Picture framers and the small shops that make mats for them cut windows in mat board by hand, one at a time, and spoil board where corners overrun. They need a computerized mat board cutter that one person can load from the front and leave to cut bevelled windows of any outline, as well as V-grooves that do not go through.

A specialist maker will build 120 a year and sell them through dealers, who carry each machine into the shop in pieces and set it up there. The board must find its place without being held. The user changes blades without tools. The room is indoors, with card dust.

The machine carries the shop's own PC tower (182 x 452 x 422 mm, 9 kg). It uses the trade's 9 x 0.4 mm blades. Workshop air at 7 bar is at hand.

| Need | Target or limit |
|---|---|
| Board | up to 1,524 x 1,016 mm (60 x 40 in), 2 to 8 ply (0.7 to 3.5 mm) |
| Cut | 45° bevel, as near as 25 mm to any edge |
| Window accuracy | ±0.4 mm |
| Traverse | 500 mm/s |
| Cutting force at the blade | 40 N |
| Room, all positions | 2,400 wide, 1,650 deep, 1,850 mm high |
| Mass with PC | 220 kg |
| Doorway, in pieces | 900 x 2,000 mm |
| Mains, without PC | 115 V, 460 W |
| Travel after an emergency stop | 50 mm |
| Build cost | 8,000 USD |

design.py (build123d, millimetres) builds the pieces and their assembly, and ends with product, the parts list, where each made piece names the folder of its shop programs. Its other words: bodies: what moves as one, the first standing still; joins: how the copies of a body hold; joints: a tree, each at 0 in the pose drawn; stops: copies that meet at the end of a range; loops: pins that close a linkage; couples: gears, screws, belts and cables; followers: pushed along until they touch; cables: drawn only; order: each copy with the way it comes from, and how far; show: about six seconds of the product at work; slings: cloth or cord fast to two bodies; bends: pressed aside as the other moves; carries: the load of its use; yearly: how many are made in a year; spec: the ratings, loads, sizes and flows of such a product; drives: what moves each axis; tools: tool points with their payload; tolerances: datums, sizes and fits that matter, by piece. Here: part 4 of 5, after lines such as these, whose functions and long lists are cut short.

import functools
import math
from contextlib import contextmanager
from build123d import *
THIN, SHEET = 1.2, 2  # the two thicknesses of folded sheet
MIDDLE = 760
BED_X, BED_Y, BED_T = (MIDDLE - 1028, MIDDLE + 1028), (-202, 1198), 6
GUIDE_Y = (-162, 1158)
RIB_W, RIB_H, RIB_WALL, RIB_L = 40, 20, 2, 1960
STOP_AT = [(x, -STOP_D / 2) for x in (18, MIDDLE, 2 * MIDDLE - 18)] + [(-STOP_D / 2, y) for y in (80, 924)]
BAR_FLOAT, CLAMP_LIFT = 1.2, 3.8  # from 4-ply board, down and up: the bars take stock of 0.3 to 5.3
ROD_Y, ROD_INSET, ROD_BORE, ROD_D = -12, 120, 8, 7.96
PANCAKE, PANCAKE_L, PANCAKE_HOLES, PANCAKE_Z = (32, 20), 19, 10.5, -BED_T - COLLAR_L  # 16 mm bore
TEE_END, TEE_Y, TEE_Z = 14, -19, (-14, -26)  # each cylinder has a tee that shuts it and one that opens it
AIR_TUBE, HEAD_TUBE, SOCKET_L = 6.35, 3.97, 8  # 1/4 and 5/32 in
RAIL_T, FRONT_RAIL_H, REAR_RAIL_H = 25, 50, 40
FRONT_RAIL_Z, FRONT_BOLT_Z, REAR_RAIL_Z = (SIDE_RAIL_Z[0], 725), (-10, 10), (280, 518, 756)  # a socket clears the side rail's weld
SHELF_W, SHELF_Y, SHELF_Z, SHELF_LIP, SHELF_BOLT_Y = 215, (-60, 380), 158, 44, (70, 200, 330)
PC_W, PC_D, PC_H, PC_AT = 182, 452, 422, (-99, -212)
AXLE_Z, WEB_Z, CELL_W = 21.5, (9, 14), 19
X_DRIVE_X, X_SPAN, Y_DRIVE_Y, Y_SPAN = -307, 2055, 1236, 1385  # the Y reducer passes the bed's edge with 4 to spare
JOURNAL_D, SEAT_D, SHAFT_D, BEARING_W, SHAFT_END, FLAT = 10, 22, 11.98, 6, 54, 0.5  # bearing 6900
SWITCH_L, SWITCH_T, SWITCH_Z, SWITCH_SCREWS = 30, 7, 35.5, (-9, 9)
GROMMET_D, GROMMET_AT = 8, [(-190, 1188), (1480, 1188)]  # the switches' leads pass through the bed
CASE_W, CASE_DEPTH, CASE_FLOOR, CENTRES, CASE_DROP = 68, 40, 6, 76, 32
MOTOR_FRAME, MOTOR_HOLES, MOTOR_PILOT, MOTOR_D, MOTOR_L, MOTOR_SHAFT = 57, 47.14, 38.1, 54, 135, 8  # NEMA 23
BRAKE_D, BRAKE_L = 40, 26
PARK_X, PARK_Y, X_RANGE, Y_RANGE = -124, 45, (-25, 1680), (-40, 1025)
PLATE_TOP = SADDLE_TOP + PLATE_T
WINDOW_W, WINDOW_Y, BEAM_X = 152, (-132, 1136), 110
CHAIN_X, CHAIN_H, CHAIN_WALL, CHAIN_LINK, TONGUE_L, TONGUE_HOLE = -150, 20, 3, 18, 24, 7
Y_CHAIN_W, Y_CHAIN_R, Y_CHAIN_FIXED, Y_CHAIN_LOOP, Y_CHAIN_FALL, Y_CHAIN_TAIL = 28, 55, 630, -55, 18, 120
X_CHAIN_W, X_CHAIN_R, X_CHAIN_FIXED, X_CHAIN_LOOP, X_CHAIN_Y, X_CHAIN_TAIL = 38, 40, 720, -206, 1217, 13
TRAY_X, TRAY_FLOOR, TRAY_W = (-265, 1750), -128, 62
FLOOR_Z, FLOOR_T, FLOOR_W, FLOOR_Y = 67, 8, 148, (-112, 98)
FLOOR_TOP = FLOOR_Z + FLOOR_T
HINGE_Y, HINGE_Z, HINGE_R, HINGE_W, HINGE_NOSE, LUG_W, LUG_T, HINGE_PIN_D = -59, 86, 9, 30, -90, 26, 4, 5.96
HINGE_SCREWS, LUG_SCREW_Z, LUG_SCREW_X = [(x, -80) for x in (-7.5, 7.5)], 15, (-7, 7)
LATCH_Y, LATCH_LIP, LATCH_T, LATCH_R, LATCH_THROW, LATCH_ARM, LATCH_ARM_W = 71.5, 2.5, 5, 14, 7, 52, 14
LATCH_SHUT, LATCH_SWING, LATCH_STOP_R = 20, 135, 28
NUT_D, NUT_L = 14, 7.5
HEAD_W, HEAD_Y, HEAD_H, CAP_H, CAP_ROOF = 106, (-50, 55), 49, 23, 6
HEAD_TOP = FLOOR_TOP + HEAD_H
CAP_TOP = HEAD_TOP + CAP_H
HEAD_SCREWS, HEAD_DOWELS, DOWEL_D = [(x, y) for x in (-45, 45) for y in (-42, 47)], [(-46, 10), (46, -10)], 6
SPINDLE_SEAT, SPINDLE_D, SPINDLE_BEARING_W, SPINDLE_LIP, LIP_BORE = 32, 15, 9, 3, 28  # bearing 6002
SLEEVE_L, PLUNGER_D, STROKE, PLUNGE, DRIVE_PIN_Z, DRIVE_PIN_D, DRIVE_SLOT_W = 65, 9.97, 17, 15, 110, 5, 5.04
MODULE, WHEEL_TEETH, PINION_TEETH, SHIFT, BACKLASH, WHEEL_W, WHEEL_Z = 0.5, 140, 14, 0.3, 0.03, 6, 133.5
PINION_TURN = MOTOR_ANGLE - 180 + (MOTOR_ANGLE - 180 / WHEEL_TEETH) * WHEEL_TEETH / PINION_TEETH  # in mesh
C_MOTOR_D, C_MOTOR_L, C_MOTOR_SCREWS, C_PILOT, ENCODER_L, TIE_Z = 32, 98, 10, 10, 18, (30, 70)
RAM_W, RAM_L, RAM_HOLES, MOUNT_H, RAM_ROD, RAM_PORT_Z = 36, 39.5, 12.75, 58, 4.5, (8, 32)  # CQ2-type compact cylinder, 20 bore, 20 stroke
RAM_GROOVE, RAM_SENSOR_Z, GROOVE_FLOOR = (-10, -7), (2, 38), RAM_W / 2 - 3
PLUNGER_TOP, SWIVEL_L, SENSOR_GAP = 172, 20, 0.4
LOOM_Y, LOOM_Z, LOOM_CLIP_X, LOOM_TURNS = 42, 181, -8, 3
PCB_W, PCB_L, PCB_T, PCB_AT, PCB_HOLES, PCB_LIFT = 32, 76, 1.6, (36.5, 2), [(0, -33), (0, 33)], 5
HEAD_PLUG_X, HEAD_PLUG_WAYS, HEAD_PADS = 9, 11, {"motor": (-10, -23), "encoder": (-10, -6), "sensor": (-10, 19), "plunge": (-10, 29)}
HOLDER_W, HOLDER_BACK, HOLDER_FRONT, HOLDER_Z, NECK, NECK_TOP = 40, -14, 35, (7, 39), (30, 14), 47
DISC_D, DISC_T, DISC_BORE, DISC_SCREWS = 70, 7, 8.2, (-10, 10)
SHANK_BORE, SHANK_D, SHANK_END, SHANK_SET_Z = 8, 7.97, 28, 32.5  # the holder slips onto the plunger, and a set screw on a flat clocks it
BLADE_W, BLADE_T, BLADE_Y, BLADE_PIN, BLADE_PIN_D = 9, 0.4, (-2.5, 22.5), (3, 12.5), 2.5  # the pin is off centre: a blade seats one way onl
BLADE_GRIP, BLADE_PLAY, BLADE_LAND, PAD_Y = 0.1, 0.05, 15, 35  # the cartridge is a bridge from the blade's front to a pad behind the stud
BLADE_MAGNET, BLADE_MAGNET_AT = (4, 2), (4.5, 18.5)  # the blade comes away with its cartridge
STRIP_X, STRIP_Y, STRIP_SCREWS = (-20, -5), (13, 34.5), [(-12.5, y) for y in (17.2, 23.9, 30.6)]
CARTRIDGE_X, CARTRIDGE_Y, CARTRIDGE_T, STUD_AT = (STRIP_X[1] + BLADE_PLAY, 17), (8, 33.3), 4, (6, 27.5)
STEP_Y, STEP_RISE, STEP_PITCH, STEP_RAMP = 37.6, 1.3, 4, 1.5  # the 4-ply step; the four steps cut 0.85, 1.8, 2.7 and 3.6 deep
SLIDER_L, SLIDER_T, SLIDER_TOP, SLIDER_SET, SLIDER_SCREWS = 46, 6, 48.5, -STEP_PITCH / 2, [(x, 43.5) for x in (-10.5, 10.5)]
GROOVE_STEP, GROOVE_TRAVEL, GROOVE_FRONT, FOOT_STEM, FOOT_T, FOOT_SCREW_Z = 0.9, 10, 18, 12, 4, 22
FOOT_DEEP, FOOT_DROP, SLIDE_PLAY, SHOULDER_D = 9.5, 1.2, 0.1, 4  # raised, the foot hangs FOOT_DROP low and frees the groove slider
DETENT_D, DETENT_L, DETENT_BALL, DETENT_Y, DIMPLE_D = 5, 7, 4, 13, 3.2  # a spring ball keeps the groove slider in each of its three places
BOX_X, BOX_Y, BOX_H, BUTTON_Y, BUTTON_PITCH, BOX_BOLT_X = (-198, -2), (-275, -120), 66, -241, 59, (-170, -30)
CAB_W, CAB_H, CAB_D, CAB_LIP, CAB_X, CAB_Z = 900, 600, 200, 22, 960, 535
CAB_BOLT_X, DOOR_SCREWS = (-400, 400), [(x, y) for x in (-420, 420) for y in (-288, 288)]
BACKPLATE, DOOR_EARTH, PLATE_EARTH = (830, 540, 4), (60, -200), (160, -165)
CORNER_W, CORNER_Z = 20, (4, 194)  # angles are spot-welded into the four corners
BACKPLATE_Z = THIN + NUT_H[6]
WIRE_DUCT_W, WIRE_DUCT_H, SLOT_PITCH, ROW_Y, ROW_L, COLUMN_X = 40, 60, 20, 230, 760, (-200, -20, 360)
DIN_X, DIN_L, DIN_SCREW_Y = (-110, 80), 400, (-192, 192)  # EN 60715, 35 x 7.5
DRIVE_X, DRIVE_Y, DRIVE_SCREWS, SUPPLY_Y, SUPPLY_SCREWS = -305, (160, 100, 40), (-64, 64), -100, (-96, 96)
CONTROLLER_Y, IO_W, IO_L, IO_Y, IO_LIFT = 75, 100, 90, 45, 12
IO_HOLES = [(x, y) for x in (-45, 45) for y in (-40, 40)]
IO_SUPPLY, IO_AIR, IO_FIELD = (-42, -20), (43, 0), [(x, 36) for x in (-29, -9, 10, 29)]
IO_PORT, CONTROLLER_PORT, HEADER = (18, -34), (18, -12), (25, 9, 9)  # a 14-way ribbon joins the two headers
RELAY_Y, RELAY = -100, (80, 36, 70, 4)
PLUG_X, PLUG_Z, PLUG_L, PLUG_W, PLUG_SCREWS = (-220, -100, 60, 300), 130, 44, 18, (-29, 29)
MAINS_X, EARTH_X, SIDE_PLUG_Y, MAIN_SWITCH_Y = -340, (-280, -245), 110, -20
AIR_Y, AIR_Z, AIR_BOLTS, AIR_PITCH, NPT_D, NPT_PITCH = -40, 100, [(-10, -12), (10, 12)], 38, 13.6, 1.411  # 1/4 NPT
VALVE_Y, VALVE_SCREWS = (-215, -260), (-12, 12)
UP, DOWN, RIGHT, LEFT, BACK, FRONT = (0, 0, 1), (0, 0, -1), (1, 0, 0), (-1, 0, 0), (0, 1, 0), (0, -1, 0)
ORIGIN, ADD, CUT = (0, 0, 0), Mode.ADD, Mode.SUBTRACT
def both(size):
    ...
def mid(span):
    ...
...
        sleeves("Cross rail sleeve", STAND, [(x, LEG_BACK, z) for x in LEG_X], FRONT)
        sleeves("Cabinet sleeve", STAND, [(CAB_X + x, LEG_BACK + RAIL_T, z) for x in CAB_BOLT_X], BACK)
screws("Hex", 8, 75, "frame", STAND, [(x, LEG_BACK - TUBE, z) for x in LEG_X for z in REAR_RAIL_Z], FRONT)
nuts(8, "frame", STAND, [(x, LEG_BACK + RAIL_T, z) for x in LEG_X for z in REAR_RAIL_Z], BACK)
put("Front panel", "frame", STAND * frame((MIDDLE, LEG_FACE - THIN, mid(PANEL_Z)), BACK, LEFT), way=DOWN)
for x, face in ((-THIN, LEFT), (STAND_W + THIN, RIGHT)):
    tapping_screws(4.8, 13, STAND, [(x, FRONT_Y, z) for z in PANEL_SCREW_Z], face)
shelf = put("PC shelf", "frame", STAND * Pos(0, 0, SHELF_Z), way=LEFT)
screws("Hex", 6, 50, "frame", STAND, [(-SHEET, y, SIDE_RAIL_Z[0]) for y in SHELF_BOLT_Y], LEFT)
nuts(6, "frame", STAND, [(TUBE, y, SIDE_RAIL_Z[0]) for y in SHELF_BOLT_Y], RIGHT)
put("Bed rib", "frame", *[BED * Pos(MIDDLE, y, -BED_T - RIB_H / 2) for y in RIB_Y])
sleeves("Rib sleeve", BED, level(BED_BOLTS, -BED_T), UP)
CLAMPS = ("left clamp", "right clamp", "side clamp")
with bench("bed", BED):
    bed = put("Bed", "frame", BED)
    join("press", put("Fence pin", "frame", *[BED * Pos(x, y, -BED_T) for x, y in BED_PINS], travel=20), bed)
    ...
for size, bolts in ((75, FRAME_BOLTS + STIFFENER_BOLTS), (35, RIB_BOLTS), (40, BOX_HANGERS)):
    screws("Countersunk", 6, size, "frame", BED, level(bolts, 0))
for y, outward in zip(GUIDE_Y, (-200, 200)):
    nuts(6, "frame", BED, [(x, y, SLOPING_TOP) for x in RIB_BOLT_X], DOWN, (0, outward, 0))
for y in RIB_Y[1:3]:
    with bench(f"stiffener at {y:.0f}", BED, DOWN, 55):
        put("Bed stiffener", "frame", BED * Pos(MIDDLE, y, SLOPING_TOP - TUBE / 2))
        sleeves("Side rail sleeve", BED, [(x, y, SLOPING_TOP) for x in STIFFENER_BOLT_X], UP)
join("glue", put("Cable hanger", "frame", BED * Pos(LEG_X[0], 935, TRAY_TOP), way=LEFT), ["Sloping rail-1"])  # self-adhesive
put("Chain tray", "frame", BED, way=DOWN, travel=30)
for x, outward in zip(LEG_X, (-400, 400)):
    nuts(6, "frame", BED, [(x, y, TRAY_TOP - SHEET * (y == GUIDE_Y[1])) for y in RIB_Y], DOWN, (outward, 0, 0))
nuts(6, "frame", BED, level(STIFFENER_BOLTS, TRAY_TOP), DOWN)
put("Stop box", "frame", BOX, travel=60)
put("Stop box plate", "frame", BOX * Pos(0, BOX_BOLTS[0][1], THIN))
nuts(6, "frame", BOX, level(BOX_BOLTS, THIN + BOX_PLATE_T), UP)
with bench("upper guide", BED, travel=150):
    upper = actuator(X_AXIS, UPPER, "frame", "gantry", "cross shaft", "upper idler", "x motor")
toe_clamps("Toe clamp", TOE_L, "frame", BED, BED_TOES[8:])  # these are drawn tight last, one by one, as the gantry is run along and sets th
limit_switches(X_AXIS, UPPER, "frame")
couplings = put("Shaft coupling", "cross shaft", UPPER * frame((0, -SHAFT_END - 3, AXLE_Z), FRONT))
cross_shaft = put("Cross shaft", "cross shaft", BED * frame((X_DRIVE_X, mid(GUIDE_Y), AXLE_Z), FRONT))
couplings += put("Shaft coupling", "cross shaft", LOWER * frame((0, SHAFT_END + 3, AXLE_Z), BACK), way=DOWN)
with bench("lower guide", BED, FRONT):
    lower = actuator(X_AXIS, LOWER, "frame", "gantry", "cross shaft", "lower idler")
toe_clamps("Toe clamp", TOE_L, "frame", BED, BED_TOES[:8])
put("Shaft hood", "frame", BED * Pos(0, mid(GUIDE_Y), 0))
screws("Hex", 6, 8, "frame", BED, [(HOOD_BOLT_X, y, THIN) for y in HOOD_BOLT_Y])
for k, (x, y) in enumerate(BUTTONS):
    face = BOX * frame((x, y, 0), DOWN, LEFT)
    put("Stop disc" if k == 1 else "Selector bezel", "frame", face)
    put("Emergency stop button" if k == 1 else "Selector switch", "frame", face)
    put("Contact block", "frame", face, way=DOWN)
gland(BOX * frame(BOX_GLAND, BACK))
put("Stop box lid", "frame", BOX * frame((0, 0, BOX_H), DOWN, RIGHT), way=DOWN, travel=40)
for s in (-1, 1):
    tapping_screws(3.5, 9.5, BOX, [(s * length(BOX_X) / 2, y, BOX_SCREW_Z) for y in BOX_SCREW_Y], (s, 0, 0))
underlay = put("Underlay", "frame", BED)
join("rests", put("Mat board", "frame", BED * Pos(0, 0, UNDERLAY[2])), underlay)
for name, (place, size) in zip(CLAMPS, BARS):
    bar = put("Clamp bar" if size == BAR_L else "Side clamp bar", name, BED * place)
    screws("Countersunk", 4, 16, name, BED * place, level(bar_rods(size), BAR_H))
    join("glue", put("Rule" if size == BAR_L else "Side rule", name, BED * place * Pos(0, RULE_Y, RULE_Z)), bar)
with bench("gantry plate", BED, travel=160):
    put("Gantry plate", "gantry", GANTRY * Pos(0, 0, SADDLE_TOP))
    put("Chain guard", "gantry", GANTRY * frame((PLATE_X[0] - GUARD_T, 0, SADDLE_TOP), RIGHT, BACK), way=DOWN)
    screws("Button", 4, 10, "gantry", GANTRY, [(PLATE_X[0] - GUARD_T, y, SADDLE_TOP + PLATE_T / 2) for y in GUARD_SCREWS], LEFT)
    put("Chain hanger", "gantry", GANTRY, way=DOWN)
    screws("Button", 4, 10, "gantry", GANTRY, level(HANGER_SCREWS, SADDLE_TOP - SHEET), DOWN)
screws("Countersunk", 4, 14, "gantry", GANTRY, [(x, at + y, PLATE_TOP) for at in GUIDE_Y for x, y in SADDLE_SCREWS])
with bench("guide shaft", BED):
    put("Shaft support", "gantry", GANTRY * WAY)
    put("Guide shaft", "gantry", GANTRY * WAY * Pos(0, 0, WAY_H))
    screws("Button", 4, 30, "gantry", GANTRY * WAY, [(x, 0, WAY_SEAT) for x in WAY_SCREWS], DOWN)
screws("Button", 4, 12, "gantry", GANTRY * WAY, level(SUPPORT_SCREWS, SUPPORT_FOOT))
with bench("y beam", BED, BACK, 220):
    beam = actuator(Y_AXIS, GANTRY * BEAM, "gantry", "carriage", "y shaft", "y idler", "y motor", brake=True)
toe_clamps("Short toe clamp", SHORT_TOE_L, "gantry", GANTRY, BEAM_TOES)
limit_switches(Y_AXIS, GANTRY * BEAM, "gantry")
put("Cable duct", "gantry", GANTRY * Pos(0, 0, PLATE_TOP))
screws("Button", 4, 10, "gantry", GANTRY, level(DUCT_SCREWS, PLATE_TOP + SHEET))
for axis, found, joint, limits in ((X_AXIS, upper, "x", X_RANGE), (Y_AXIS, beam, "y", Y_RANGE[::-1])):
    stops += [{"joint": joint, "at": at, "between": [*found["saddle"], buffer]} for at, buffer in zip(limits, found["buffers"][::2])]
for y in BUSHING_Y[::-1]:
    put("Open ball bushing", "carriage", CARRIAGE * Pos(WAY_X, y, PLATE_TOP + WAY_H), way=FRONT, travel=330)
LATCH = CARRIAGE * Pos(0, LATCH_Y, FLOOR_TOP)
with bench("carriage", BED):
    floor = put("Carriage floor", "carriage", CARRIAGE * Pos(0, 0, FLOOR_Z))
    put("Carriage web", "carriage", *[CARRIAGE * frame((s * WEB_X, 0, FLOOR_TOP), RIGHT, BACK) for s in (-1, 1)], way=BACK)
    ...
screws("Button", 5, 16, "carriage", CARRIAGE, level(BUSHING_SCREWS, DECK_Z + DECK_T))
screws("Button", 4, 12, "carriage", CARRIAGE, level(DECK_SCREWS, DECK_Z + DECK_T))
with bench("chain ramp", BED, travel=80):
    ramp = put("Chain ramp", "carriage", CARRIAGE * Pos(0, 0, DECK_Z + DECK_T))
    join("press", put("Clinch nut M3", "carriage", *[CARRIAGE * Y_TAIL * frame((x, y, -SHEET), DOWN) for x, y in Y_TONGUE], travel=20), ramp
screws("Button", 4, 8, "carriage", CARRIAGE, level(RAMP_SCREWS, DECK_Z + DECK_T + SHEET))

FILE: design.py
# ---------------------------------------------------------------- head
C_MOTOR, RAM, PCB = CARRIAGE * Pos(*C_MOTOR_AT, CAP_TOP), CARRIAGE * Pos(0, 0, RAM_Z), CARRIAGE * Pos(*PCB_AT, CAP_TOP + PCB_LIFT)
ON_SEAT, DETENT = HOLDER * SEAT.location, HOLDER * Pos(0, DETENT_Y, HOLDER_Z[1])

with bench("head", BED):
    head = put("Head body", "head", CARRIAGE * Pos(0, 0, FLOOR_TOP))
    rings = bearing(6002, "sleeve", "head", CARRIAGE * Pos(0, 0, FLOOR_TOP + SPINDLE_LIP))[0]
    put("Bearing spacer", "head", CARRIAGE * Pos(0, 0, FLOOR_TOP + SPINDLE_LIP + SPINDLE_BEARING_W))
    rings += bearing(6002, "sleeve", "head", CARRIAGE * Pos(0, 0, HEAD_TOP - SPINDLE_BEARING_W))[0]
    put("Bearing retainer", "head", CARRIAGE * Pos(0, 0, HEAD_TOP))
    screws("Button", 3, 8, "head", CARRIAGE, level(RETAINER_SCREWS, HEAD_TOP + SHEET))
    with bench("spindle", BED, DOWN, 180):
        plunger = put("Plunger", "blade", CARRIAGE * Pos(0, 0, DISC_Z))
        sleeve = put("Spindle sleeve", "sleeve", CARRIAGE * Pos(0, 0, FLOOR_TOP), travel=120)
        drive_pin = put("Drive pin", "blade", CARRIAGE * frame((-7, 0, DRIVE_PIN_Z), RIGHT), travel=25)
        join("press", drive_pin, plunger)
    join("glue", rings, sleeve)  # retaining compound, which cures under the wave washer's preload
    put("Wave washer", "sleeve", CARRIAGE * Pos(0, 0, HEAD_TOP))
    wheel = put("Spindle gear", "sleeve", CARRIAGE * Pos(0, 0, HUB_Z))
    screws("Set", 4, 6, "sleeve", CARRIAGE, [(SPINDLE_D / 2 - FLAT + 6, 0, WHEEL_SET_Z)], RIGHT)
    with bench("holder", BED, DOWN):
        holder = put("Blade holder", "blade", HOLDER)
        put("Guide strip", "blade", ON_SEAT)
        screws("Countersunk", 2.5, 8, "blade", ON_SEAT, level(STRIP_SCREWS, CARTRIDGE_T))
        depth_slider = put("Depth slider", "depth slider", ON_SEAT * Pos(SLIDER_SET, 0, 0))
        slider_screws = screws("Button", 3, 8, "blade", ON_SEAT, level(SLIDER_SCREWS, SLIDER_T - 2.5), lock=False)
        blade_stud = screws("Set", 4, 16, "blade", ON_SEAT, [(*STUD_AT, 10.5)])
        put("Blade", "cartridge", ON_SEAT)
        with bench("cartridge", ON_SEAT, travel=30):
            cartridge = put("Blade cartridge", "cartridge", ON_SEAT)
            join("press", cartridge, put("Blade pin", "cartridge", ON_SEAT * Pos(*BLADE_PIN, BLADE_GRIP)))
            join("glue", cartridge, put("Blade magnet", "cartridge", ON_SEAT * Pos(*BLADE_MAGNET_AT, BLADE_T + BLADE_GRIP), way=DOWN))
        blade_nut = put("Thumb nut", "blade", ON_SEAT * Pos(*STUD_AT, CARTRIDGE_TOP))
        foot = put("Foot", "foot", HOLDER * frame((0, HOLDER_BACK + SLIDE_PLAY, -FOOT_DROP), BACK, LEFT), way=DOWN)
        foot_screw = put("Shoulder screw, thread lock", "blade", HOLDER * frame((0, HOLDER_BACK, FOOT_SCREW_Z), FRONT), travel=20)
        detent = lay("Detent case", "blade", DETENT) + lay("Detent ball", "detent", DETENT)
        step(detent, DETENT, travel=20)
        join("press", detent[:1], holder)
        groove_slider = put("Groove slider", "groove slider", HOLDER * Pos(0, 0, HOLDER_Z[1]))
        put("Ball thumb screw", "groove slider", HOLDER * frame((GROOVE_TRAVEL / 2, GROOVE_FRONT, mid((HOLDER_Z[1], NECK_TOP))), BACK))  # the slider's knob, with thread lock
        put("Holder disc", "blade", CARRIAGE * Pos(0, 0, DISC_Z))
        screws("Countersunk", 4, 14, "blade", CARRIAGE, [(x, 0, DISC_Z + DISC_T) for x in DISC_SCREWS])
    screws("Set", 4, 6, "blade", HOLDER, [(SHANK_BORE / 2 - FLAT + 6, 0, SHANK_SET_Z)], RIGHT, travel=20)
    join("press", put("Dowel", "head", *[CARRIAGE * Pos(x, y, HEAD_TOP - 6) for x, y in HEAD_DOWELS]), head)
    with bench("gear cover", BED, travel=120):
        put("Gear cover", "head", CARRIAGE * Pos(0, 0, HEAD_TOP))
        put("Cylinder mount", "head", CARRIAGE * Pos(0, 0, CAP_TOP))
        screws("Countersunk", 4, 14, "head", CARRIAGE, level(MOUNT_SCREWS, CAP_TOP - CAP_ROOF), DOWN)
        with bench("blade motor", BED):
            blade_motor = lay("Blade motor stator", "head", C_MOTOR) + lay("Blade motor rotor", "blade motor", C_MOTOR)
            step(blade_motor + lay("Blade encoder", "head", C_MOTOR * Pos(0, 0, C_MOTOR_L)), BED)
            pinion = put("Pinion", "blade motor", C_MOTOR * Pos(0, 0, WHEEL_Z - 0.5 - CAP_TOP) * Rot(0, 0, PINION_TURN), way=DOWN)
            join("glue", pinion, blade_motor[1:])  # anaerobic retaining compound
        screws("Countersunk", 3, 10, "head", CARRIAGE, level(C_SCREWS, CAP_TOP - CAP_ROOF), DOWN)
    put("Cable tie", "head", *[C_MOTOR * Pos(0, 0, z) * Rot(0, 0, 170) for z in TIE_Z], in_place="tied")
    join("tie", ["Cable tie-1", "Cable tie-2"], blade_motor[:1])
    screws("Cap", 4, 25, "head", CARRIAGE, level(HEAD_SCREWS, CAP_TOP - 5))
    put("Loom clip", "head", CARRIAGE * Pos(LOOM_CLIP_X, LOOM_Y, CAP_TOP))
    put("Home sensor", "head", CARRIAGE * Pos(*SENSOR_AT, CAP_TOP))
    put("Short spacer", "head", *[CARRIAGE * Pos(x, y, CAP_TOP) for x, y in PCB_SCREWS])
    with bench("head board", BED):
        join("solder", put("Head board", "head", PCB), put("Terminal plug", "head", PCB * Pos(HEAD_PLUG_X, 0, PCB_T)))  # the header is soldered and the plug pulls out of it: one piece
    screws("Button", 3, 12, "head", PCB, level(PCB_HOLES, PCB_T))
    with bench("plunge cylinder", BED):  # both threads of the swivel take thread lock; the holder turns the plunger into the socket
        ram = lay("Plunge cylinder", "head", RAM) + lay("Plunge piston", "piston", RAM)
        step(ram, BED)
        step(lay("Swivel socket", "blade", CARRIAGE * Pos(0, 0, PLUNGER_TOP)) + lay("Swivel stud", "piston", CARRIAGE * Pos(0, 0, PLUNGER_TOP)), BED, DOWN)
        put("Plunge sensor", "head", RAM)
        screws("Set", 2, 4, "head", RAM, [SENSOR_SCREW], BACK, lock=False)
    screws("Cap", 5, 50, "head", RAM, level(RAM_SCREWS, RAM_L))
    for piece, z in zip(("Flow control", "Head elbow"), RAM_PORT_Z):
        put(piece, "head", RAM * frame((RAM_W / 2, 0, z), RIGHT, DOWN))
    HINGE = CARRIAGE * Pos(0, HINGE_Y, 0)
    with bench("hinge", BED, FRONT):
        hinge_block = put("Hinge block", "carriage", HINGE * Pos(0, 0, FLOOR_TOP))
        put("Hinge pin", "carriage", HINGE * frame((0, 0, HINGE_Z), RIGHT), travel=90)
        screws("Set", 4, 6, "carriage", HINGE, [(0, 0, HINGE_Z - HINGE_PIN_D / 2 - 6)], DOWN)
        put("Hinge washer", "head", HINGE * frame((HINGE_W / 2, 0, HINGE_Z), RIGHT))
        for x in LUG_X:
            put("Hinge lug", "head", HINGE * Pos(x, 0, HINGE_Z), way=(math.copysign(1, x), 0, 0))
    screws("Button", 4, 10, "head", CARRIAGE, [(x, y - LUG_T, z) for x, y, z in LUG_SCREWS], FRONT)
screws("Cap", 5, 20, "carriage", CARRIAGE, level(HINGE_SCREWS, HINGE_Z + HINGE_R - 6))
latch = lay("Latch", "latch", LATCH * Rot(0, 0, LATCH_SHUT))
step(latch, BED, turn={"at": spot(LATCH, 0, 0, 0), "axis": heading(BED, UP), "angle": 110})
latch_nut = put("Thumb nut", "carriage", LATCH * Pos(0, 0, LATCH_LIP + LATCH_T))
stops += [{"joint": "latch", "at": at, "between": [latch[0], stop]} for at, stop in zip((0, LATCH_SWING), latch_stops)]
stops += [{"joint": "head tilt", "at": 0, "between": head + floor}, {"joint": "head tilt", "at": 90, "between": head + hinge_block}]
CARTRIDGE_RANGE, SLIDER_RANGE = (-STEP_RISE, 2 * STEP_RISE + 0.15), (-STEP_PITCH, 2 * STEP_PITCH)  # from 2 ply to 8 ply
for name, limits, pairs in (("cartridge", CARTRIDGE_RANGE, (cartridge + depth_slider, cartridge + blade_stud)), ("depth slider", SLIDER_RANGE, [depth_slider + slider_screws[:1]] * 2),
                            ("groove slider", (0, GROOVE_TRAVEL), [groove_slider + holder] * 2), ("foot", (0, FOOT_DROP), (foot + foot_screw, foot + groove_slider))):
    stops += [{"joint": name, "at": at, "between": pair} for at, pair in zip(limits, pairs)]
stops += [{"joint": "plunger", "at": at, "between": drive_pin + sleeve} for at in (0, STROKE)]
stops += [{"joint": name, "at": CLAMP_LIFT, "between": [f"Clamp piston-{2 * k + 1}", f"Clamp cylinder-{2 * k + 1}"]} for k, name in enumerate(CLAMPS)]
stops += [{"joint": name, "at": 0, "between": [bar, "Mat board-1"]} for name, bar in zip(CLAMPS, ("Clamp bar-1", "Clamp bar-2", "Side clamp bar-1"))]

# ---------------------------------------------------------------- energy chains
put("X energy chain", "frame", X_LOOP, in_place="threaded")  # both chains are unrolled into place
screws("Countersunk", 4, 10, "frame", BED, level(X_ANCHOR, TRAY_FLOOR + CHAIN_WALL))
nuts(4, "frame", BED, level(X_ANCHOR, TRAY_FLOOR - SHEET), DOWN)
screws("Countersunk", 4, 10, "gantry", GANTRY, level(X_TONGUE, X_TONGUE_Z + CHAIN_WALL))
nuts(4, "gantry", GANTRY, level(X_TONGUE, X_TONGUE_Z - SHEET), DOWN)
put("Y energy chain", "gantry", Y_LOOP, in_place="threaded")
screws("Countersunk", 4, 10, "gantry", GANTRY, level(Y_ANCHOR, PLATE_TOP + CHAIN_WALL))
screws("Countersunk", 3, 8, "carriage", CARRIAGE * Y_TAIL, level(Y_TONGUE, CHAIN_WALL))

# ---------------------------------------------------------------- cabinet and air unit
PANEL = CABINET * Pos(0, 0, BACKPLATE_Z + BACKPLATE[2])
AIR = CABINET * AIR_WALL * Pos(0, AIR_Y, 0)
DIN_UNITS = {"Terminal blocks": (140, (56, 80, 50, 13)), "Logic supply": (40, (90, 40, 90, 3)), "Contactor": (-40, (78, 45, 80, 4)), "Circuit breaker": (-100, (84, 36, 72, 2)), "Mains filter": (-160, (80, 40, 60, 3))}
with bench("cabinet", CABINET):
    cabinet = put("Cabinet", "frame", CABINET)
    for x, y in DOOR_SCREWS:
        join("press", put("Clinch nut M4", "frame", CABINET * frame((x, y, CAB_D - THIN), DOWN), travel=12, then=(0, 0, -y / 4)), cabinet)
    corners = [CABINET * frame((x * (CAB_W / 2 - THIN), y * (CAB_H / 2 - THIN), mid(CORNER_Z)), (0, -y, 0), (-x, 0, 0)) for x in (-1, 1) for y in (-1, 1)]
    join("weld", put("Corner angle", "frame", *corners, way=(1, 0, 1), travel=60, then=(0, 220, 0)), cabinet)
    join("weld", put("Side lip", "frame", *[CABINET * frame((x * (CAB_W / 2 - THIN), 0, CAB_D), DOWN, (-x, 0, 0)) for x in (-1, 1)], way=DOWN, travel=40), cabinet)
    join("press", put("Clinch nut M4", "frame", *[CABINET * AIR_WALL * frame((x, y, -THIN), DOWN) for x, y in AIR_HOLES], travel=12), cabinet)
screws("Hex", 6, 45, "frame", CABINET, level(CAB_BOLTS, -RAIL_T), DOWN)
nuts(6, "frame", CABINET, level(CAB_BOLTS, THIN), UP)
with bench("backplate", CABINET, travel=220):
    backplate = put("Backplate", "frame", CABINET * Pos(0, 0, BACKPLATE_Z))
    earth_stud(PANEL * Pos(*PLATE_EARTH, 0) * Rot(0, 0, -90), BACKPLATE[2])
    din = put("DIN rail", "frame", *[PANEL * Pos(x, 0, 0) for x in DIN_X])
    screws("Button", 4, 6, "frame", PANEL, [(x, y, 1) for x in DIN_X for y in DIN_SCREW_Y])
    for piece, (y, _) in reversed(DIN_UNITS.items()):
        join("snap", put(piece, "frame", PANEL * Pos(DIN_X[0], y, 0)), din[:1])
    CONTROLLER = PANEL * Pos(DIN_X[1], CONTROLLER_Y, 0)
    IO = CONTROLLER * Pos(0, IO_Y, CONTROLLER_TOP + IO_LIFT)
    join("snap", put("Motion controller", "frame", CONTROLLER) + put("Braking relay", "frame", PANEL * Pos(DIN_X[1], RELAY_Y, 0)), din[1:])
    put("Long spacer", "frame", *[IO * Pos(x, y, -IO_LIFT) for x, y in IO_HOLES])
    put("IO board", "frame", IO)
    screws("Button", 3, 20, "frame", IO, level(IO_HOLES, PCB_T))
    put("Servo drive", "frame", *[PANEL * Pos(DRIVE_X, y, 0) for y in DRIVE_Y])
    put("Motor supply", "frame", PANEL * Pos(DRIVE_X, SUPPLY_Y, 0))
    screws("Button", 4, 6, "frame", PANEL, level(PLATE_SCREWS[4:], 2))
    join("glue", put("Long wire duct", "frame", *[PANEL * Pos(0, s * ROW_Y, 0) for s in (-1, 1)]) + put("Short wire duct", "frame", *[PANEL * Pos(x, 0, 0) * Rot(0, 0, 90) for x in COLUMN_X]), backplate)  # self-adhesive
nuts(6, "frame", PANEL, level(CAB_BOLTS, 0), UP)
for piece, place in [*(("Cabinet plug", p) for p in TOP_PLUGS), ("Air plug", SIDE_PLUG), ("Main switch", MAIN_SWITCH)]:
    put(piece, "frame", CABINET * place, way=DOWN, travel=65, then=(0, 150, 0))
    screws("Button", 3, 6, "frame", CABINET * place, [(x, 0, 0) for x in PLUG_SCREWS])
gland(CABINET * frame((MAINS_X, -CAB_H / 2, PLUG_Z), FRONT), (0, 150, 0))
for x, toward in zip(EARTH_X, (LEFT, DOWN)):
    earth_stud(CABINET * frame((x, THIN - CAB_H / 2, PLUG_Z), BACK, toward), then=(0, 150, 0))
with bench("air unit", AIR):
    put("Cross block", "frame", AIR)
    for piece, s in (("Filter regulator", -1), ("Head regulator", 1)):
        put(piece, "frame", AIR * Pos(s * AIR_PITCH, 0, 0), way=(s, 0, 0))
        dial = AIR * Pos(s * AIR_PITCH, 0, PORT_H + 19)
        step(lay("Gauge", "frame", dial) + lay("Gauge dial", "frame", dial * Pos(0, 0, 20)), AIR)
    put("Filter bowl", "frame", AIR * frame((-AIR_PITCH, -19, PORT_H), BACK), way=DOWN)
    put("Air inlet", "frame", AIR * frame((-AIR_PITCH - 20, 0, PORT_H), LEFT, UP))
    put("Pressure switch", "frame", AIR * frame(*CROSS_PORTS[2]))
    put("Supply elbow", "frame", AIR * frame(*CROSS_PORTS[3], DOWN), AIR * frame((AIR_PITCH + 20, 0, PORT_H), RIGHT, UP))
screws("Cap", 4, 45, "frame", AIR, level(AIR_BOLTS, 40))
VALVES = [CABINET * AIR_WALL * Pos(0, y, 0) for y in VALVE_Y]
put("Solenoid valve", "frame", VALVES[0])
put("Head valve", "frame", VALVES[1])
for valve in VALVES:
    screws("Cap", 4, 30, "frame", valve, [(x, 0, 24) for x in VALVE_SCREWS])
DOOR = CABINET * frame((0, 0, CAB_D + THIN), DOWN, LEFT)
with bench("door", DOOR, DOWN, 80):
    put("Cabinet door", "frame", DOOR)
    earth_stud(DOOR * frame((*DOOR_EARTH, THIN), UP, BACK))
screws("Button", 4, 8, "frame", DOOR, level(DOOR_SCREWS, 0), DOWN, lock=False)
join("rests", put("PC tower", "frame", STAND * Pos(*PC_AT, SHELF_Z + SHEET), way=FRONT, travel=620), shelf)
PC_INLET = STAND * frame((PC_AT[0] + INLET_AT[0], PC_AT[1] + PC_D, SHELF_Z + SHEET + INLET_AT[1]), BACK, RIGHT)
join("press", put("PC connector", "frame", PC_INLET), ["PC tower-1"])  # plugged in
MAINS_PLUGS = [STAND * Pos(x, y, 0) * Rot(0, 0, turn) for x, y, turn in ((900, 1100, -90), (-150, 900, 180))]
put("Mains plug", "frame", *MAINS_PLUGS)


# Mains, 115 V 4 A: cord > main switch > 6 A breaker > filter > both supplies. The cord's earth has a stud of its own; a second stud feeds the earth
#   terminals, and they feed filter, motor supply, backplate and door. Nothing above 48 V leaves the cabinet; the PC has its own earthed cord.
# 48 V 8.3 A, motor supply > two poles of the contactor > terminals > three servo drives:
#   drive 1 > braking relay > plug 3 > X motor, 4.5 A, limited to 7 A, 1.5 mm2;  drive 2 > plug 1 > X chain > Y motor, the same;
#   drive 3 > plug 2 > X chain > Y chain > loom > head board > blade motor, 1.1 A, limited to 2.3 A, 0.5 mm2.
# 24 V 2.5 A, logic supply > controller (0.35 A), IO board and contactor; a 14-way ribbon joins the IO board to the controller:
#   the IO board switches the minus of the Y brake, 0.25 A (plug 1), and of the clamp and head valves, 0.08 A each (air plug);
#   its inputs: two X switches (plug 3), two Y switches (plug 1), blade home sensor (plug 2), pressure switch (air plug), both selectors (plug 4).
#   The selectors are inputs only: the controller lowers the blade over the underlay alone.
# Plunge sensor, 24 V 0.02 A > head board > plug 2 > the controller's 0 to 10 V input. No traverse or turn starts before it reads "up", and over
#   the last 5 of the stroke X and Y are geared to it, so that the blade goes in and comes out along its own plane.
# Stop: the button (plug 4) lies in the contactor's coil, 0.13 A, whose third pole gives the brake, the braking relay and the head valve their plus.
#   Pressed, it cuts the drives, the brake holds Y, the relay lays the X motor on 2 ohm, which stops the gantry within 30, and the blade lifts;
#   the clamps stay shut. The controller's reset pulls the contactor in again.
# 5 V 0.5 A, controller > three encoders (plugs 3, 1 and 2); the head board drives the blade encoder's long lines. The PC talks by Ethernet (plug 4).
# Air: 5.5 bar > clamp valve > two 1/4 in tubes, to shut and to open > six tees each, the last one plugged; 2.8 bar > head valve > two 5/32 in tubes > plunge cylinder.
cables = []
CORD, GREY = "black rubber", "dark grey plastic"


def at(place, *points):
    return [spot(place, *p) for p in points]


def through(body, point, way):
    return [body, [round(v, 2) for v in point], [round(v, 4) for v in Vector(way).normalized()]]


def run(body, d, *corners, r=None):
    """Straight runs from corner to corner, with a bend of radius r at each."""
    corners, points = [Vector(c) for c in corners], []
    for a, b, c in zip(corners, corners[1:], corners[2:]):
        into, out = (b - a).normalized(), (c - b).normalized()
        reach = (r or 3.5 * d) * math.tan(math.radians(into.get_angle(out)) / 2)
        points += [through(body, b - into * reach, into), through(body, b + out * reach, out)]
    return [through(body, corners[0], corners[1] - corners[0]), *points, through(body, corners[-1], corners[-1] - corners[-2])]


def cable(d, finish, *stretches):
    cables.append({"d": d, "finish": finish, "through": [point for stretch in stretches for point in stretch]})


def lead(d, finish, *corners, body="frame"):
    cable(d, finish, run(body, d, *corners))


def wire(d, finish, z, *corners):
    """In the cabinet: corners (x, y) lie at height z over the backplate. A wire ends on its unit's side, not under one terminal screw."""
    lead(d, finish, *at(PANEL, *[(*c, z)[:3] for c in corners]))


def in_chain(loop, chain, moving, lane, lift=0):
    """The bend of an energy chain; lane is measured across it."""
    _, r, fall, _ = chain
    return [through(moving, spot(loop, *polar(r + lift, angle), lane), heading(loop, (*polar(1, angle - 90), 0))) for angle in spaced(270, 90 - fall, 5)]


# ---------------------------------------------------------------- in the cabinet
WALL_Z, SIDE_Z = (z - BACKPLATE_Z - BACKPLATE[2] for z in (PLUG_Z, AIR_Z))
WEST, CENTRE, EAST = COLUMN_X
DRIVE_FACE, BOARD_FACE, SWITCH_FACE, IO_TOP = DRIVE_X + 57.5, DIN_X[1] - IO_W / 2 - 5, 18 - CAB_W / 2, CONTROLLER_TOP + IO_LIFT + PCB_T


def din_face(piece, side, dy=0):
    y, (wide, *_) = DIN_UNITS[piece]
    return DIN_X[0] + side * wide / 2, y + dy


def on_io(at):
    return DIN_X[1] + at[0], CONTROLLER_Y + IO_Y + at[1]


def to_plug(k, slot=0):
    """From the upper duct, through one of its slots, to the back of a plug."""
    x, y = PLUG_X[k] + slot * SLOT_PITCH, CAB_H / 2 - 18
    return [(x, ROW_Y), (x, y - 16), (x, y - 16, WALL_Z), (x, y, WALL_Z)]


def via(column, start, end):
    return [start, (column, start[1]), (column, end[1]), end]


lead(8, CORD, *at(MAINS_PLUGS[0], (0, 42, 12), (0, 120, 4)), *at(CABINET, (MAINS_X, 4 - CAB_Z, PLUG_Z), (MAINS_X, -180, PLUG_Z), (MAINS_X - 30, MAIN_SWITCH_Y + 10, AIR_Z), (SWITCH_FACE, MAIN_SWITCH_Y + 10, AIR_Z)))
PLATE_LUG, CORD_LUG, ONWARD_LUG, DOOR_LUG = (spot(PANEL.inverse() * lug, 18, 0, 2) for lug in places["Earth lug"])
wire(2.5, "green plastic", WALL_Z, (MAINS_X + 2, 8 - CAB_H / 2), (MAINS_X + 2, -270), (MAINS_X + 22, -270), (MAINS_X + 22, CORD_LUG[1]), CORD_LUG)
wire(2.5, "green plastic", 14, ONWARD_LUG, ONWARD_LUG[:2], (EARTH_X[1], -ROW_Y), (WEST - 1, -ROW_Y), (WEST - 1, 160), din_face("Terminal blocks", -1, 20))
wire(2.5, "green plastic", 30, din_face("Terminal blocks", 1, 20), (DOOR_LUG[0], 160), (DOOR_LUG[0], 160, 150), (DOOR_LUG[0], -100, 150), (DOOR_LUG[0], -150, DOOR_LUG[2]), DOOR_LUG)
wire(2.5, "green plastic", 12, din_face("Terminal blocks", 1), (CENTRE, 140), (CENTRE, -ROW_Y), (PLATE_LUG[0], -ROW_Y), (PLATE_LUG[0], -204), (PLATE_LUG[0], -194, PLATE_LUG[2]), PLATE_LUG)
wire(2.5, "green plastic", 16, *via(WEST + 13, din_face("Terminal blocks", -1, 20), din_face("Mains filter", -1)))
wire(2.5, "green plastic", 33, *via(WEST - 13, din_face("Terminal blocks", -1, 20), (DRIVE_FACE, -160)))
for colour, z in (("black plastic", 20), ("white plastic", 24)):
    wire(2.5, colour, z, (SWITCH_FACE, MAIN_SWITCH_Y + z - 36, SIDE_Z), (z - 436, MAIN_SWITCH_Y + z - 36, SIDE_Z), (z - 436, -ROW_Y, SIDE_Z), (z - 436, -ROW_Y), (WEST, -ROW_Y), (WEST, -100), din_face("Circuit breaker", -1))
    wire(2.5, colour, z, *via(CENTRE, din_face("Circuit breaker", 1), din_face("Mains filter", 1)))
    wire(2.5, colour, z + 8, din_face("Mains filter", -1), (DRIVE_FACE, -160))
    wire(2.5, colour, z + 16, *via(WEST + 8, din_face("Mains filter", -1), din_face("Logic supply", -1)))
for colour, z in (("red plastic", 18), ("blue plastic", 22)):
    wire(3, colour, z + 10, (DRIVE_FACE, -40), din_face("Contactor", -1))
    wire(3, colour, z, *via(CENTRE - 8, din_face("Contactor", 1), din_face("Terminal blocks", 1, -20)))
    for k, y in enumerate(DRIVE_Y):
        wire(3, colour, z + 8 * (k == 2), *via(WEST - 8 + 4 * k, din_face("Terminal blocks", -1, 20 * (k > 0) - 20), (DRIVE_FACE, y)))
    wire(2, colour, z - 4, din_face("Logic supply", 1), (BOARD_FACE, 40))
    wire(2, colour, z + 8, *via(CENTRE + 5, din_face("Logic supply", 1), din_face("Contactor", 1)))
    wire(2, colour, z + 30, din_face("Logic supply", 1), (CENTRE + 10, 40), (CENTRE + 10, on_io(IO_SUPPLY)[1]), on_io(IO_SUPPLY), (*on_io(IO_SUPPLY), IO_TOP))
for k, y in enumerate(DRIVE_Y):
    wire(3, GREY, 12 + 4 * k, (BOARD_FACE, 160), (CENTRE, 160), (CENTRE, ROW_Y - 8), (WEST - 2, ROW_Y - 8), (WEST - 2, y), (DRIVE_FACE, y))
RELAY_FACES = [(DIN_X[1] + x, RELAY_Y) for x in both(RELAY[0])]
wire(4, CORD, 42, (DRIVE_FACE, DRIVE_Y[0]), (WEST, DRIVE_Y[0]), (WEST, ROW_Y), (CENTRE + 6, ROW_Y), (CENTRE + 6, RELAY_Y), RELAY_FACES[0])
wire(4, CORD, 42, RELAY_FACES[1], (EAST, RELAY_Y), (EAST, ROW_Y), *to_plug(2))
wire(4, CORD, 46.5, (DRIVE_FACE, DRIVE_Y[1]), (WEST, DRIVE_Y[1]), (WEST, 266), (WEST, 266, WALL_Z), (WEST, CAB_H / 2 - 18, WALL_Z))
wire(4, CORD, 51, (DRIVE_FACE, DRIVE_Y[2]), (WEST, DRIVE_Y[2]), (WEST, ROW_Y), *to_plug(1))
for colour, z in (("orange plastic", 30), ("blue plastic", 34)):  # the relay's coil
    wire(2, colour, z, *via(CENTRE + 14, din_face("Contactor", 1), RELAY_FACES[0]))
PORT_X, PORT_Y_IO, PORT_Y_CONTROLLER = on_io(IO_PORT)[0], on_io(IO_PORT)[1], CONTROLLER_Y + CONTROLLER_PORT[1]
for core in range(14):
    x = PORT_X + 1.27 * (core - 6.5)
    wire(1, "light grey plastic", IO_TOP + 20, (x, PORT_Y_IO, IO_TOP + HEADER[2]), (x, PORT_Y_IO), (x, PORT_Y_CONTROLLER), (x, PORT_Y_CONTROLLER, CONTROLLER_TOP + HEADER[2]))
for k in range(4):  # encoders, plunge sensor and Ethernet; switches, brake and selectors
    x, field = DIN_X[1] + SLOT_PITCH * (-2, -1, 1, 2)[k], on_io(IO_FIELD[k])
    wire(4, GREY, 13 + 3 * k, (x, CONTROLLER_Y + 95), (x, ROW_Y), *to_plug(k, -1))
    wire(3, GREY, 44 + 2.5 * k, (*field, IO_TOP), (*field, 60), (x, 184, 60), (x, 204), (x, ROW_Y), *to_plug(k, 1 - (k == 2)))
wire(3, "yellow plastic", 34, din_face("Contactor", 1), (CENTRE, -40), (CENTRE, ROW_Y), *to_plug(3))
wire(3, GREY, 13, *via(CENTRE + 12, (BOARD_FACE, 0), din_face("Contactor", 1)))
wire(2, "orange plastic", 38, din_face("Contactor", 1), (CENTRE + 14, -40), (CENTRE + 14, ROW_Y), *to_plug(0))
wire(2, "orange plastic", 42, din_face("Contactor", 1), (EAST + 40, -40), (EAST + 40, SIDE_PLUG_Y - 10, SIDE_Z), (CAB_W / 2 - 18, SIDE_PLUG_Y - 10, SIDE_Z))
wire(4, GREY, 52, (*on_io(IO_AIR), IO_TOP), on_io(IO_AIR), (EAST + 40, on_io(IO_AIR)[1]), (EAST + 40, SIDE_PLUG_Y, SIDE_Z), (CAB_W / 2 - 18, SIDE_PLUG_Y, SIDE_Z))


# ---------------------------------------------------------------- on the frame
def from_plug(k, dx, rise=120):
    return at(CABINET * TOP_PLUGS[k], (dx, 0, 30), (dx, 0, rise))

def under_bed(start, y, x, *corners):
    """Up from the cabinet, along under the sloping rails to x, and on through corners."""
    return [*start, *at(BED, (start[-1][0] + MIDDLE, y, TRAY_TOP - 20), (x, y, TRAY_TOP - 20), *corners)]


MOTOR_END = GUIDE_Y[1] + HALF - MOTOR_L
for d, dx in ((6, -12), (5, 0)):  # X motor, X encoder
    lead(d, CORD, *under_bed(from_plug(2, dx), 952 + dx, X_DRIVE_X + dx + 6, (X_DRIVE_X + dx + 6, MOTOR_END - 30, AXLE_Z - CENTRES), (X_DRIVE_X + dx + 6, MOTOR_END, AXLE_Z - CENTRES)))
for k, ((x, y), switch) in enumerate(zip(GROMMET_AT, X_AXIS.switches)):
    end, lane, low = X_DRIVE_X + switch - SWITCH_L / 2, -240 - 5 * k, -18 - 4 * k
    lead(3, CORD, *under_bed(from_plug(2, 8 + 6 * k), 960 + 6 * k, lane, (lane, 990, low), (lane, y, low), (x, y, low), (x, y, SWITCH_Z), (end, GUIDE_Y[1] + HALF + SWITCH_T / 2, SWITCH_Z)))
BLOCK_FACE = BUTTONS[0][1] + 20
lead(8, CORD, *under_bed(from_plug(3, -8), 925, mid(BOX_X) - BOX_GLAND[0]), *at(BOX, (BOX_GLAND[0], 1000, BOX_GLAND[2]), (BOX_GLAND[0], BLOCK_FACE, BOX_GLAND[2])))
for (x, y), (next_x, _) in zip(BUTTONS, BUTTONS[1:]):
    for colour, z in (("red plastic", 26), ("blue plastic", 34)):
        lead(2, colour, *at(BOX, (x + 15, y, z), (next_x - 15, y, z)))
PC_BACK, DATA_Y, DATA_Z = PC_AT[1] + PC_D, LEG_BACK + RAIL_T / 2, REAR_RAIL_Z[2] + REAR_RAIL_H / 2 + 2.5
lead(5, "light grey plastic", *from_plug(3, 10, 80), *at(STAND, (650, DATA_Y, 915), (650, DATA_Y, DATA_Z), (-8, DATA_Y, DATA_Z), (-8, 330, DATA_Z), (-60, 330, 420), (-60, PC_BACK, 420)))
lead(7, CORD, *at(PC_INLET, (0, 0, 45), (0, 0, 180)), *at(STAND, (-150, 460, 3.5)), *at(MAINS_PLUGS[1], (0, 120, 3.5), (0, 42, 12)))

# ---------------------------------------------------------------- air
CLAMP_VALVE, HEAD_VALVE = (y - AIR_Y for y in VALVE_Y)
lead(AIR_TUBE, "black plastic", *at(AIR, (24, -33.5, PORT_H), (56, -33.5, PORT_H), (56, CLAMP_VALVE, 12), (32, CLAMP_VALVE, 12)))
lead(AIR_TUBE, "black plastic", *at(AIR, (69.5, -24, PORT_H), (69.5, HEAD_VALVE, 12), (32, HEAD_VALVE, 12)))
AIR_PLUG_Y = SIDE_PLUG_Y - AIR_Y
lead(3, CORD, *at(AIR, (0, 66, PORT_H), (0, 100, PORT_H), (0, 110, 44), (0, AIR_PLUG_Y - 12, 44), (0, AIR_PLUG_Y - 12, 12)))
for k, y in enumerate((CLAMP_VALVE, HEAD_VALVE)):
    lead(3, CORD, *at(AIR, (-56, y, 14), (-88 - 4 * k, y, 14), (-88 - 4 * k, AIR_PLUG_Y + 12 * k, 44), (0, AIR_PLUG_Y + 12 * k, 44), (0, AIR_PLUG_Y + 12 * k, 12)))
TEE_LINE, OVER_RAIL = ROD_Y + TEE_Y, -BED_T - RIB_H / 2
for port, tee_z, aside, hung_y in zip(VALVE_PORTS[::-1], TEE_Z, (0, 12), (915, 900)):  # the tube that shuts the clamps, and beside it the one that opens them
    z, lane = PANCAKE_Z + tee_z, TEE_LINE - aside
    tees = [[spot(p, s * TEE_END, TEE_Y, z) for s in (-1, 1)] for p in (*PANCAKES[4:], *PANCAKES[:4])]
    outlet = at(VALVES[0], (0, port, 33), (0, port, 50), (20 + aside, port, 120))
    lead(AIR_TUBE, "blue plastic", *under_bed([*outlet, (*outlet[-1][:2], 950)], hung_y, TEE_LINE, (TEE_LINE, 835, z), tees[0][0]))
    lead(AIR_TUBE, "blue plastic", *at(BED, tees[0][1], tees[1][0]))
    over_rail = [(TEE_LINE, 150 - aside, z), (lane, 100 - 3 * aside, OVER_RAIL), (lane, lane, OVER_RAIL), (65 - aside, lane, OVER_RAIL), (110, TEE_LINE, z)]
    lead(AIR_TUBE, "blue plastic", *at(BED, tees[1][1], *over_rail, tees[2][0]))
    for tee, next_tee in zip(tees[2:], tees[3:]):
        lead(AIR_TUBE, "blue plastic", *at(BED, tee[1], next_tee[0]))


# ---------------------------------------------------------------- through the X chain to the gantry
CHAIN_MOUTH, RISER_X, DUCT_Z = X_CHAIN_LOOP + X_CHAIN_TAIL - PARK_X, -44, PLATE_TOP + CHAIN_H / 2


def to_gantry(d, start, lane, lift, *corners):
    """Over the tray's lip, through the chain, and on along corners in the gantry."""
    x, y, low, high = start[-1][0] + MIDDLE, X_CHAIN_Y + lane, TRAY_FLOOR + CHAIN_H / 2 - lift, X_TONGUE_Z + CHAIN_H / 2 + lift
    climb = at(BED, (x, 1275, -190), (x, 1275, -88 - lift), (x - 40, y, -88 - lift), (X_CHAIN_FIXED + 110, y, -88 - lift), (X_CHAIN_FIXED + 50, y, low), (X_CHAIN_FIXED, y, low))
    return [*run("frame", d, *start, *climb), *in_chain(X_LOOP, X_CHAIN, "gantry", -lane, lift), *run("gantry", d, *at(GANTRY, (CHAIN_MOUTH, y, high), *[(u, v or y, z or high) for u, v, z in corners]))]


Y_MOTOR_END, Y_MOTOR_Z = BEAM_X + HALF - MOTOR_L, PLATE_TOP + AXLE_Z - CENTRES
for d, lane, dx in ((6, 4.5, -16), (5, 11.5, -8)):  # Y motor, Y encoder
    cable(d, CORD, to_gantry(d, from_plug(0, dx), lane, -3, (RISER_X + 4, None, None), (Y_MOTOR_END - 22, None, Y_MOTOR_Z), (Y_MOTOR_END, None, Y_MOTOR_Z)))
over_tab = [(RISER_X - 4, None, None), (RISER_X - 4, None, PLATE_TOP + 4)]
cable(3, CORD, to_gantry(3, from_plug(0, 0), 12, 4, *over_tab, (30, None, PLATE_TOP + 4), (30, 1192, PLATE_TOP + 4), (72, 1192, PLATE_TOP + AXLE_Z), (72, Y_DRIVE_Y - BRAKE_D / 2, PLATE_TOP + AXLE_Z)))
for k, switch in enumerate(Y_AXIS.switches):
    x, y, z, low = BEAM_X - HALF - SWITCH_T / 2, Y_DRIVE_Y - switch + SWITCH_L / 2, PLATE_TOP + SWITCH_Z, PLATE_TOP + 24 - 4 * k
    cable(3, CORD, to_gantry(3, from_plug(0, 6 + 6 * k), 8 - 4 * k, 4, *over_tab, (24 - 5 * k, None, PLATE_TOP + 4), (24 - 5 * k, 1180 - 5 * k, PLATE_TOP + 4), (x, 1180 - 5 * k, low), (x, y + 40, low), (x, y + 12, z), (x, y, z)))

# ---------------------------------------------------------------- on through the Y chain and the loom
# The loom is 330 long: the open head needs 305, with bends of three diameters.
Y_MOUTH = CARRIAGE.inverse() * Y_LOOP * Pos(chain_line(*Y_CHAIN)[-1])
LOOM = Edge.make_bezier(Y_MOUTH.position, Y_MOUTH.position + Vector(0, *polar(100, -Y_CHAIN_FALL)), (-170, 140, 360), (-225, -115, 180), (-60, 0, 200), (-90, LOOM_Y, LOOM_Z), (-14, LOOM_Y, LOOM_Z))
LOOM_STEPS = 8 * LOOM_TURNS


def in_loom(across):
    """Points along the loom, across from its middle; the two tubes wind round the cable."""
    ts, sides = [k / LOOM_STEPS for k in range(LOOM_STEPS + 1)], [Vector(RIGHT)]
    for t in ts[1:]:
        sides.append(sides[-1].project_to_plane(Plane(ORIGIN, z_dir=LOOM % t)).normalized())
    twist = 360 * LOOM_TURNS + sides[-1].get_signed_angle(Vector(FRONT), Vector(RIGHT))
    return [LOOM @ t + side.rotate(Axis(ORIGIN, LOOM % t), twist * t) * across for t, side in zip(ts, sides)]


def to_head(d, start, across, *corners):
    down_gantry = to_gantry(d, start, -8 - across, 0, (RISER_X, None, None), (RISER_X, None, DUCT_Z), (CHAIN_X + across, None, DUCT_Z), (CHAIN_X + across, Y_CHAIN_FIXED, DUCT_Z))
    points = in_loom(across)
    ways = [LOOM % 0, *[after - before for before, after in zip(points, points[2:])], LOOM % 1]
    loom = [through("carriage" if k < LOOM_STEPS / 2 else "head", spot(CARRIAGE, *point), heading(CARRIAGE, way)) for k, (point, way) in enumerate(zip(points, ways))]
    cable(d, CORD, down_gantry, in_chain(Y_LOOP, Y_CHAIN, "carriage", across), loom, run("head", d, *at(CARRIAGE, points[-1], *corners))[1:])


PLUG_FACE = (PCB_AT[0] + HEAD_PLUG_X + 5, PCB_AT[1] + 5, CAP_TOP + PCB_LIFT + PCB_T + 16)
to_head(7, from_plug(1, 0), 0, (8, LOOM_Y, LOOM_Z), (80, 68, PLUG_FACE[2]), (80, *PLUG_FACE[1:]), PLUG_FACE)
for port, across, z, out in zip(VALVE_PORTS, (5.7, -5.7), RAM_PORT_Z, (90, 100)):
    outlet, mouth, x = at(VALVES[1], (0, port, 33), (0, port, out)), (RAM_W / 2 + 8, 12.8, RAM_Z + z), 56 + z / 2
    start = [*outlet, (*outlet[1][:2], 860 + out), (180 + out, outlet[1][1], 860 + out), (180 + out, outlet[1][1], 1100)]
    to_head(HEAD_TUBE, start, across, (x, LOOM_Y - across, LOOM_Z + 2), (x, 34, mouth[2] + 4), (mouth[0], 34, mouth[2]), mouth)
PCB_TOP, MOTOR_TOP = CAP_TOP + PCB_LIFT + PCB_T, CAP_TOP + C_MOTOR_L
pad = {name: (PCB_AT[0] + x, PCB_AT[1] + y) for name, (x, y) in HEAD_PADS.items()}
lead(3, CORD, *at(CARRIAGE, (C_MOTOR_AT[0] + C_MOTOR_D / 2, C_MOTOR_AT[1], MOTOR_TOP - 10), (pad["motor"][0], C_MOTOR_AT[1], MOTOR_TOP - 10), (*pad["motor"], PCB_TOP + 30), (*pad["motor"], PCB_TOP)), body="head")
lead(3, CORD, *at(CARRIAGE, (C_MOTOR_AT[0] + C_MOTOR_D / 2, C_MOTOR_AT[1], MOTOR_TOP + 9), (42, -25, MOTOR_TOP + 9), (42, -8, PCB_TOP + 56), (*pad["encoder"], PCB_TOP + 26), (*pad["encoder"], PCB_TOP)), body="head")
lead(2.5, CORD, *at(CARRIAGE, (*SENSOR_AT, CAP_TOP + 19.3), (*SENSOR_AT, CAP_TOP + 50), (SENSOR_AT[0], 32, CAP_TOP + 50), (pad["sensor"][0], 32, CAP_TOP + 50), (*pad["sensor"], CAP_TOP + 36), (*pad["sensor"], PCB_TOP)), body="head")
SENSOR_X, SENSOR_Y, SENSOR_TOP = mid(RAM_GROOVE), RAM_W / 2, RAM_Z + RAM_SENSOR_Z[1]
lead(2.5, CORD, *at(CARRIAGE, (SENSOR_X, SENSOR_Y, SENSOR_TOP), (SENSOR_X, SENSOR_Y, SENSOR_TOP + 14), (SENSOR_X + 6, 38, SENSOR_TOP + 14), (14, 38, CAP_TOP + 46), (*pad["plunge"], CAP_TOP + 28), (*pad["plunge"], PCB_TOP)), body="head")


# ================================================================ pieces
ALU, PROFILE, SOFT_ALU, STEEL, COLD_SHEET = "aluminium 6061-T6", "aluminium 6063-T6", "aluminium 5052-H32", "mild steel S235", "steel DC01"
BLACK, POWDER = "#1a1a1c anodised aluminium", "#16181a paint"
MADE = {
    (STEEL, POWDER): ["Front leg", "Rear leg", "Side rail", "Shelf rail", "Sloping rail", "Front rail", "Rear rail", "Bed stiffener"],
    (STEEL, "zinc steel"): list(BUSHES),
    (COLD_SHEET, POWDER): ["Front panel", "PC shelf", "Shaft hood", "Stop box", "Stop box lid", "Cabinet", "Corner angle", "Side lip", "Cabinet door", "Chain hanger", "Chain ramp"],
    (SOFT_ALU, BLACK): ["Chain tray", "Cable duct", "Chain guard", "Backplate"],
    (SOFT_ALU, "#a9d4ea anodised aluminium"): ["Rule", "Side rule"],
    (PROFILE, BLACK): ["Bed rib", "X guide body", "Y guide body", "Saddle", "Toe clamp", "Short toe clamp", "Shaft support"],
    (PROFILE, "#1474b4 anodised aluminium"): ["Clamp bar", "Side clamp bar"],
    (ALU, "#cfd0d4 paint"): ["Bed"],
    (ALU, BLACK): ["Board stop", "Drive housing", "Idler housing", "Bearing cover", "End cap", "Reducer case", "Reducer lid", "Gantry plate", "Carriage floor", "Carriage web", "Left deck", "Right deck", "Latch",
                   "Head body", "Gear cover", "Holder disc", "Blade holder", "Guide strip", "Blade cartridge"],
    (ALU, "aluminium"): ["Belt clamp", "Buffer bracket", "Hinge block", "Cylinder mount", "Bearing spacer", "Bearing retainer", "Stop box plate"],
    (ALU, "#e2492c anodised aluminium"): ["Depth slider"],
    (ALU, "#1238a0 anodised aluminium"): ["Groove slider"],
    ("aluminium 7075-T6", "aluminium"): ["Spindle gear"],
    ("stainless steel 303", "stainless steel"): ["Drive shaft", "Stub shaft", "Idler axle", "Hinge pin", "Latch stud", "Pinion"],
    ("alloy steel 42CrMo4", "steel"): ["Plunger"],
    ("steel C45", "zinc steel"): ["Cross shaft"],
    ("brass C360", "brass"): ["Thumb nut"],
    ("brass C360", "nickel"): ["Hinge lug"],
    ("phosphor bronze", "phosphor bronze"): ["Spindle sleeve", "Rod guide"],
    ("acetal (POM)", "white plastic"): ["Foot"],
    ("PA12", "black plastic"): ["Band guide"],
    ("FR4", "green"): ["Head board", "IO board"],
}
pieces = {name: {"folder": name.lower().replace(" ", "_"), "material": material, "finish": finish} for (material, finish), names in MADE.items() for name in names}
pieces["Bed"]["threads"] = tapped(5, level(STOP_AT, 0), UP, BED_T)
pieces["Board stop"]["threads"] = [thread(5, (0, 0, -1.5), (0, 0, -BED_T - 1), True)]
pieces["Carriage floor"]["threads"] = tapped(5, [(0, LATCH_Y, FLOOR_T)], UP, FLOOR_T)
pieces["Latch stud"]["threads"] = [thread(5, (0, 0, -1.5), (0, 0, -7), True), thread(4, (0, 0, LATCH_LIP + LATCH_T - 0.5), (0, 0, STUD_TOP), True)]
pieces["Blade holder"]["threads"] = tapped(4, on_seat([STUD_AT]), SEAT.z_dir, 7)
pieces["Thumb nut"]["threads"] = [thread(4, (0, 0, 0), (0, 0, NUT_L))]


def bought(what, material, finish, grams, *threads, **more):
    return {"bought": what, "material": material, "finish": finish, "grams": grams, **({"threads": list(threads)} if threads else {}), **more}


def pipe(at, face, male=False, d=NPT_D, pitch=NPT_PITCH, depth=PORT_L):
    return thread(d, at, Vector(at) - Vector(face) * (depth + 2 * (not male)), male, pitch)


def regulator_ports(side):
    return [pipe((-side * 20, 0, PORT_H), (side, 0, 0), True), pipe((side * 20, 0, PORT_H), (side, 0, 0)), pipe((0, 0, PORT_H + 19), UP, False, GAUGE_THREAD, 0.941, 7)]


SERVO = "brushed DC servo motor NEMA 23, 48 V 190 W, 0.6 N m at 3000 rpm, 1.6 N m peak, 8 mm shaft for 200 N radial at 15 mm, with 500-line encoder"
BLADE_MOTOR = "brushed DC servo motor 32 mm, 48 V 40 W, 0.08 N m at 4800 rpm, 0.25 N m peak, with 500-line encoder"
PROFILE_RAIL, BRAKE, SWIVEL = "miniature profile rail MGN15 with blocks", "permanent-magnet power-off brake 40 mm, 24 V 6 W, 1.5 N m", "ball-bearing swivel coupling M5 to M6"
PLUNGE_CYLINDER, CLAMP_CYLINDER = "double-acting compact air cylinder with magnet piston, bore 20 mm, stroke 20 mm, at 2.8 bar", "double-acting pancake air cylinder, bore 16 mm, stroke 5 mm, at 5.5 bar"
GAUGE, PANEL_THREADS = "pressure gauge 42 mm, 1/8 NPT", tapped(3, [(x, 0, -THIN) for x in PLUG_SCREWS], UP, 6)
WIRE_DUCT = "slotted wire duct 40 x 60 with cover, self-adhesive on foam tape"
IDLER, BUFFER = "toothed idler pulley HTD 5M, 20 teeth, on two sealed ball bearings, bore 12", "polyurethane buffer 8 x 12, 90 Shore A, with M3 stud"
SPRING_BALL, VALVE = "spring ball plunger 5 x 7, plain body, 4 mm ball, 5 to 9 N", "5/2 solenoid valve 24 V 2 W with muffler, push-in inlet for 1/4 in tube"
pieces |= hardware | {
    **{f"Bearing {n}-2RS {ring} ring": {"bought": f"BEARING {n}"} for n in (6900, 6002) for ring in ("inner", "outer")},
    "Magnet": bought("neodymium bar magnet 30 x 5 x 3", "neodymium", "nickel", 3.4),
    "Blade magnet": {"bought": "MAGNET 4x2"},
    "X magnet strip": bought("flexible magnet strip 3 x 1, cut to length", "rubber NBR", "black rubber", 22),
    "Y magnet strip": bought("flexible magnet strip 3 x 1, cut to length", "rubber NBR", "black rubber", 15),
    "Hinge washer": {"bought": "DIN137 M6"},
    "Fence pin": {"bought": "ISO2338 4x12"},
    "Detent case": bought(SPRING_BALL, "stainless steel 303", "stainless steel", 0.5),
    "Detent ball": bought(SPRING_BALL, "stainless steel 420", "steel", 0.3),
    "Weld nut M8": {"bought": "ISO4032 M8", "finish": POWDER},
    "Earth stud": {"bought": "ISO4017 M5x16", "finish": "zinc steel"},
    "Toothed lock washer": bought("toothed lock washer DIN 6797 for M5", "spring steel", "zinc steel", 0.2),
    "Earth lug": bought("crimped ring lug M5, 2.5 mm2", "copper", "nickel", 1),
    "Grommet": bought("grommet for an 8 mm hole", "rubber EPDM", "black rubber", 0.5),
    "Cable tie": bought("cable tie 4.8 mm", "PA6", "black plastic", 0.8, flexible=True),
    "Dowel": {"bought": "ISO2338 6x12"},
    "Blade pin": {"bought": "ISO2338 2.5x4"},
    "Drive pin": {"bought": "ISO2338 5x14"},
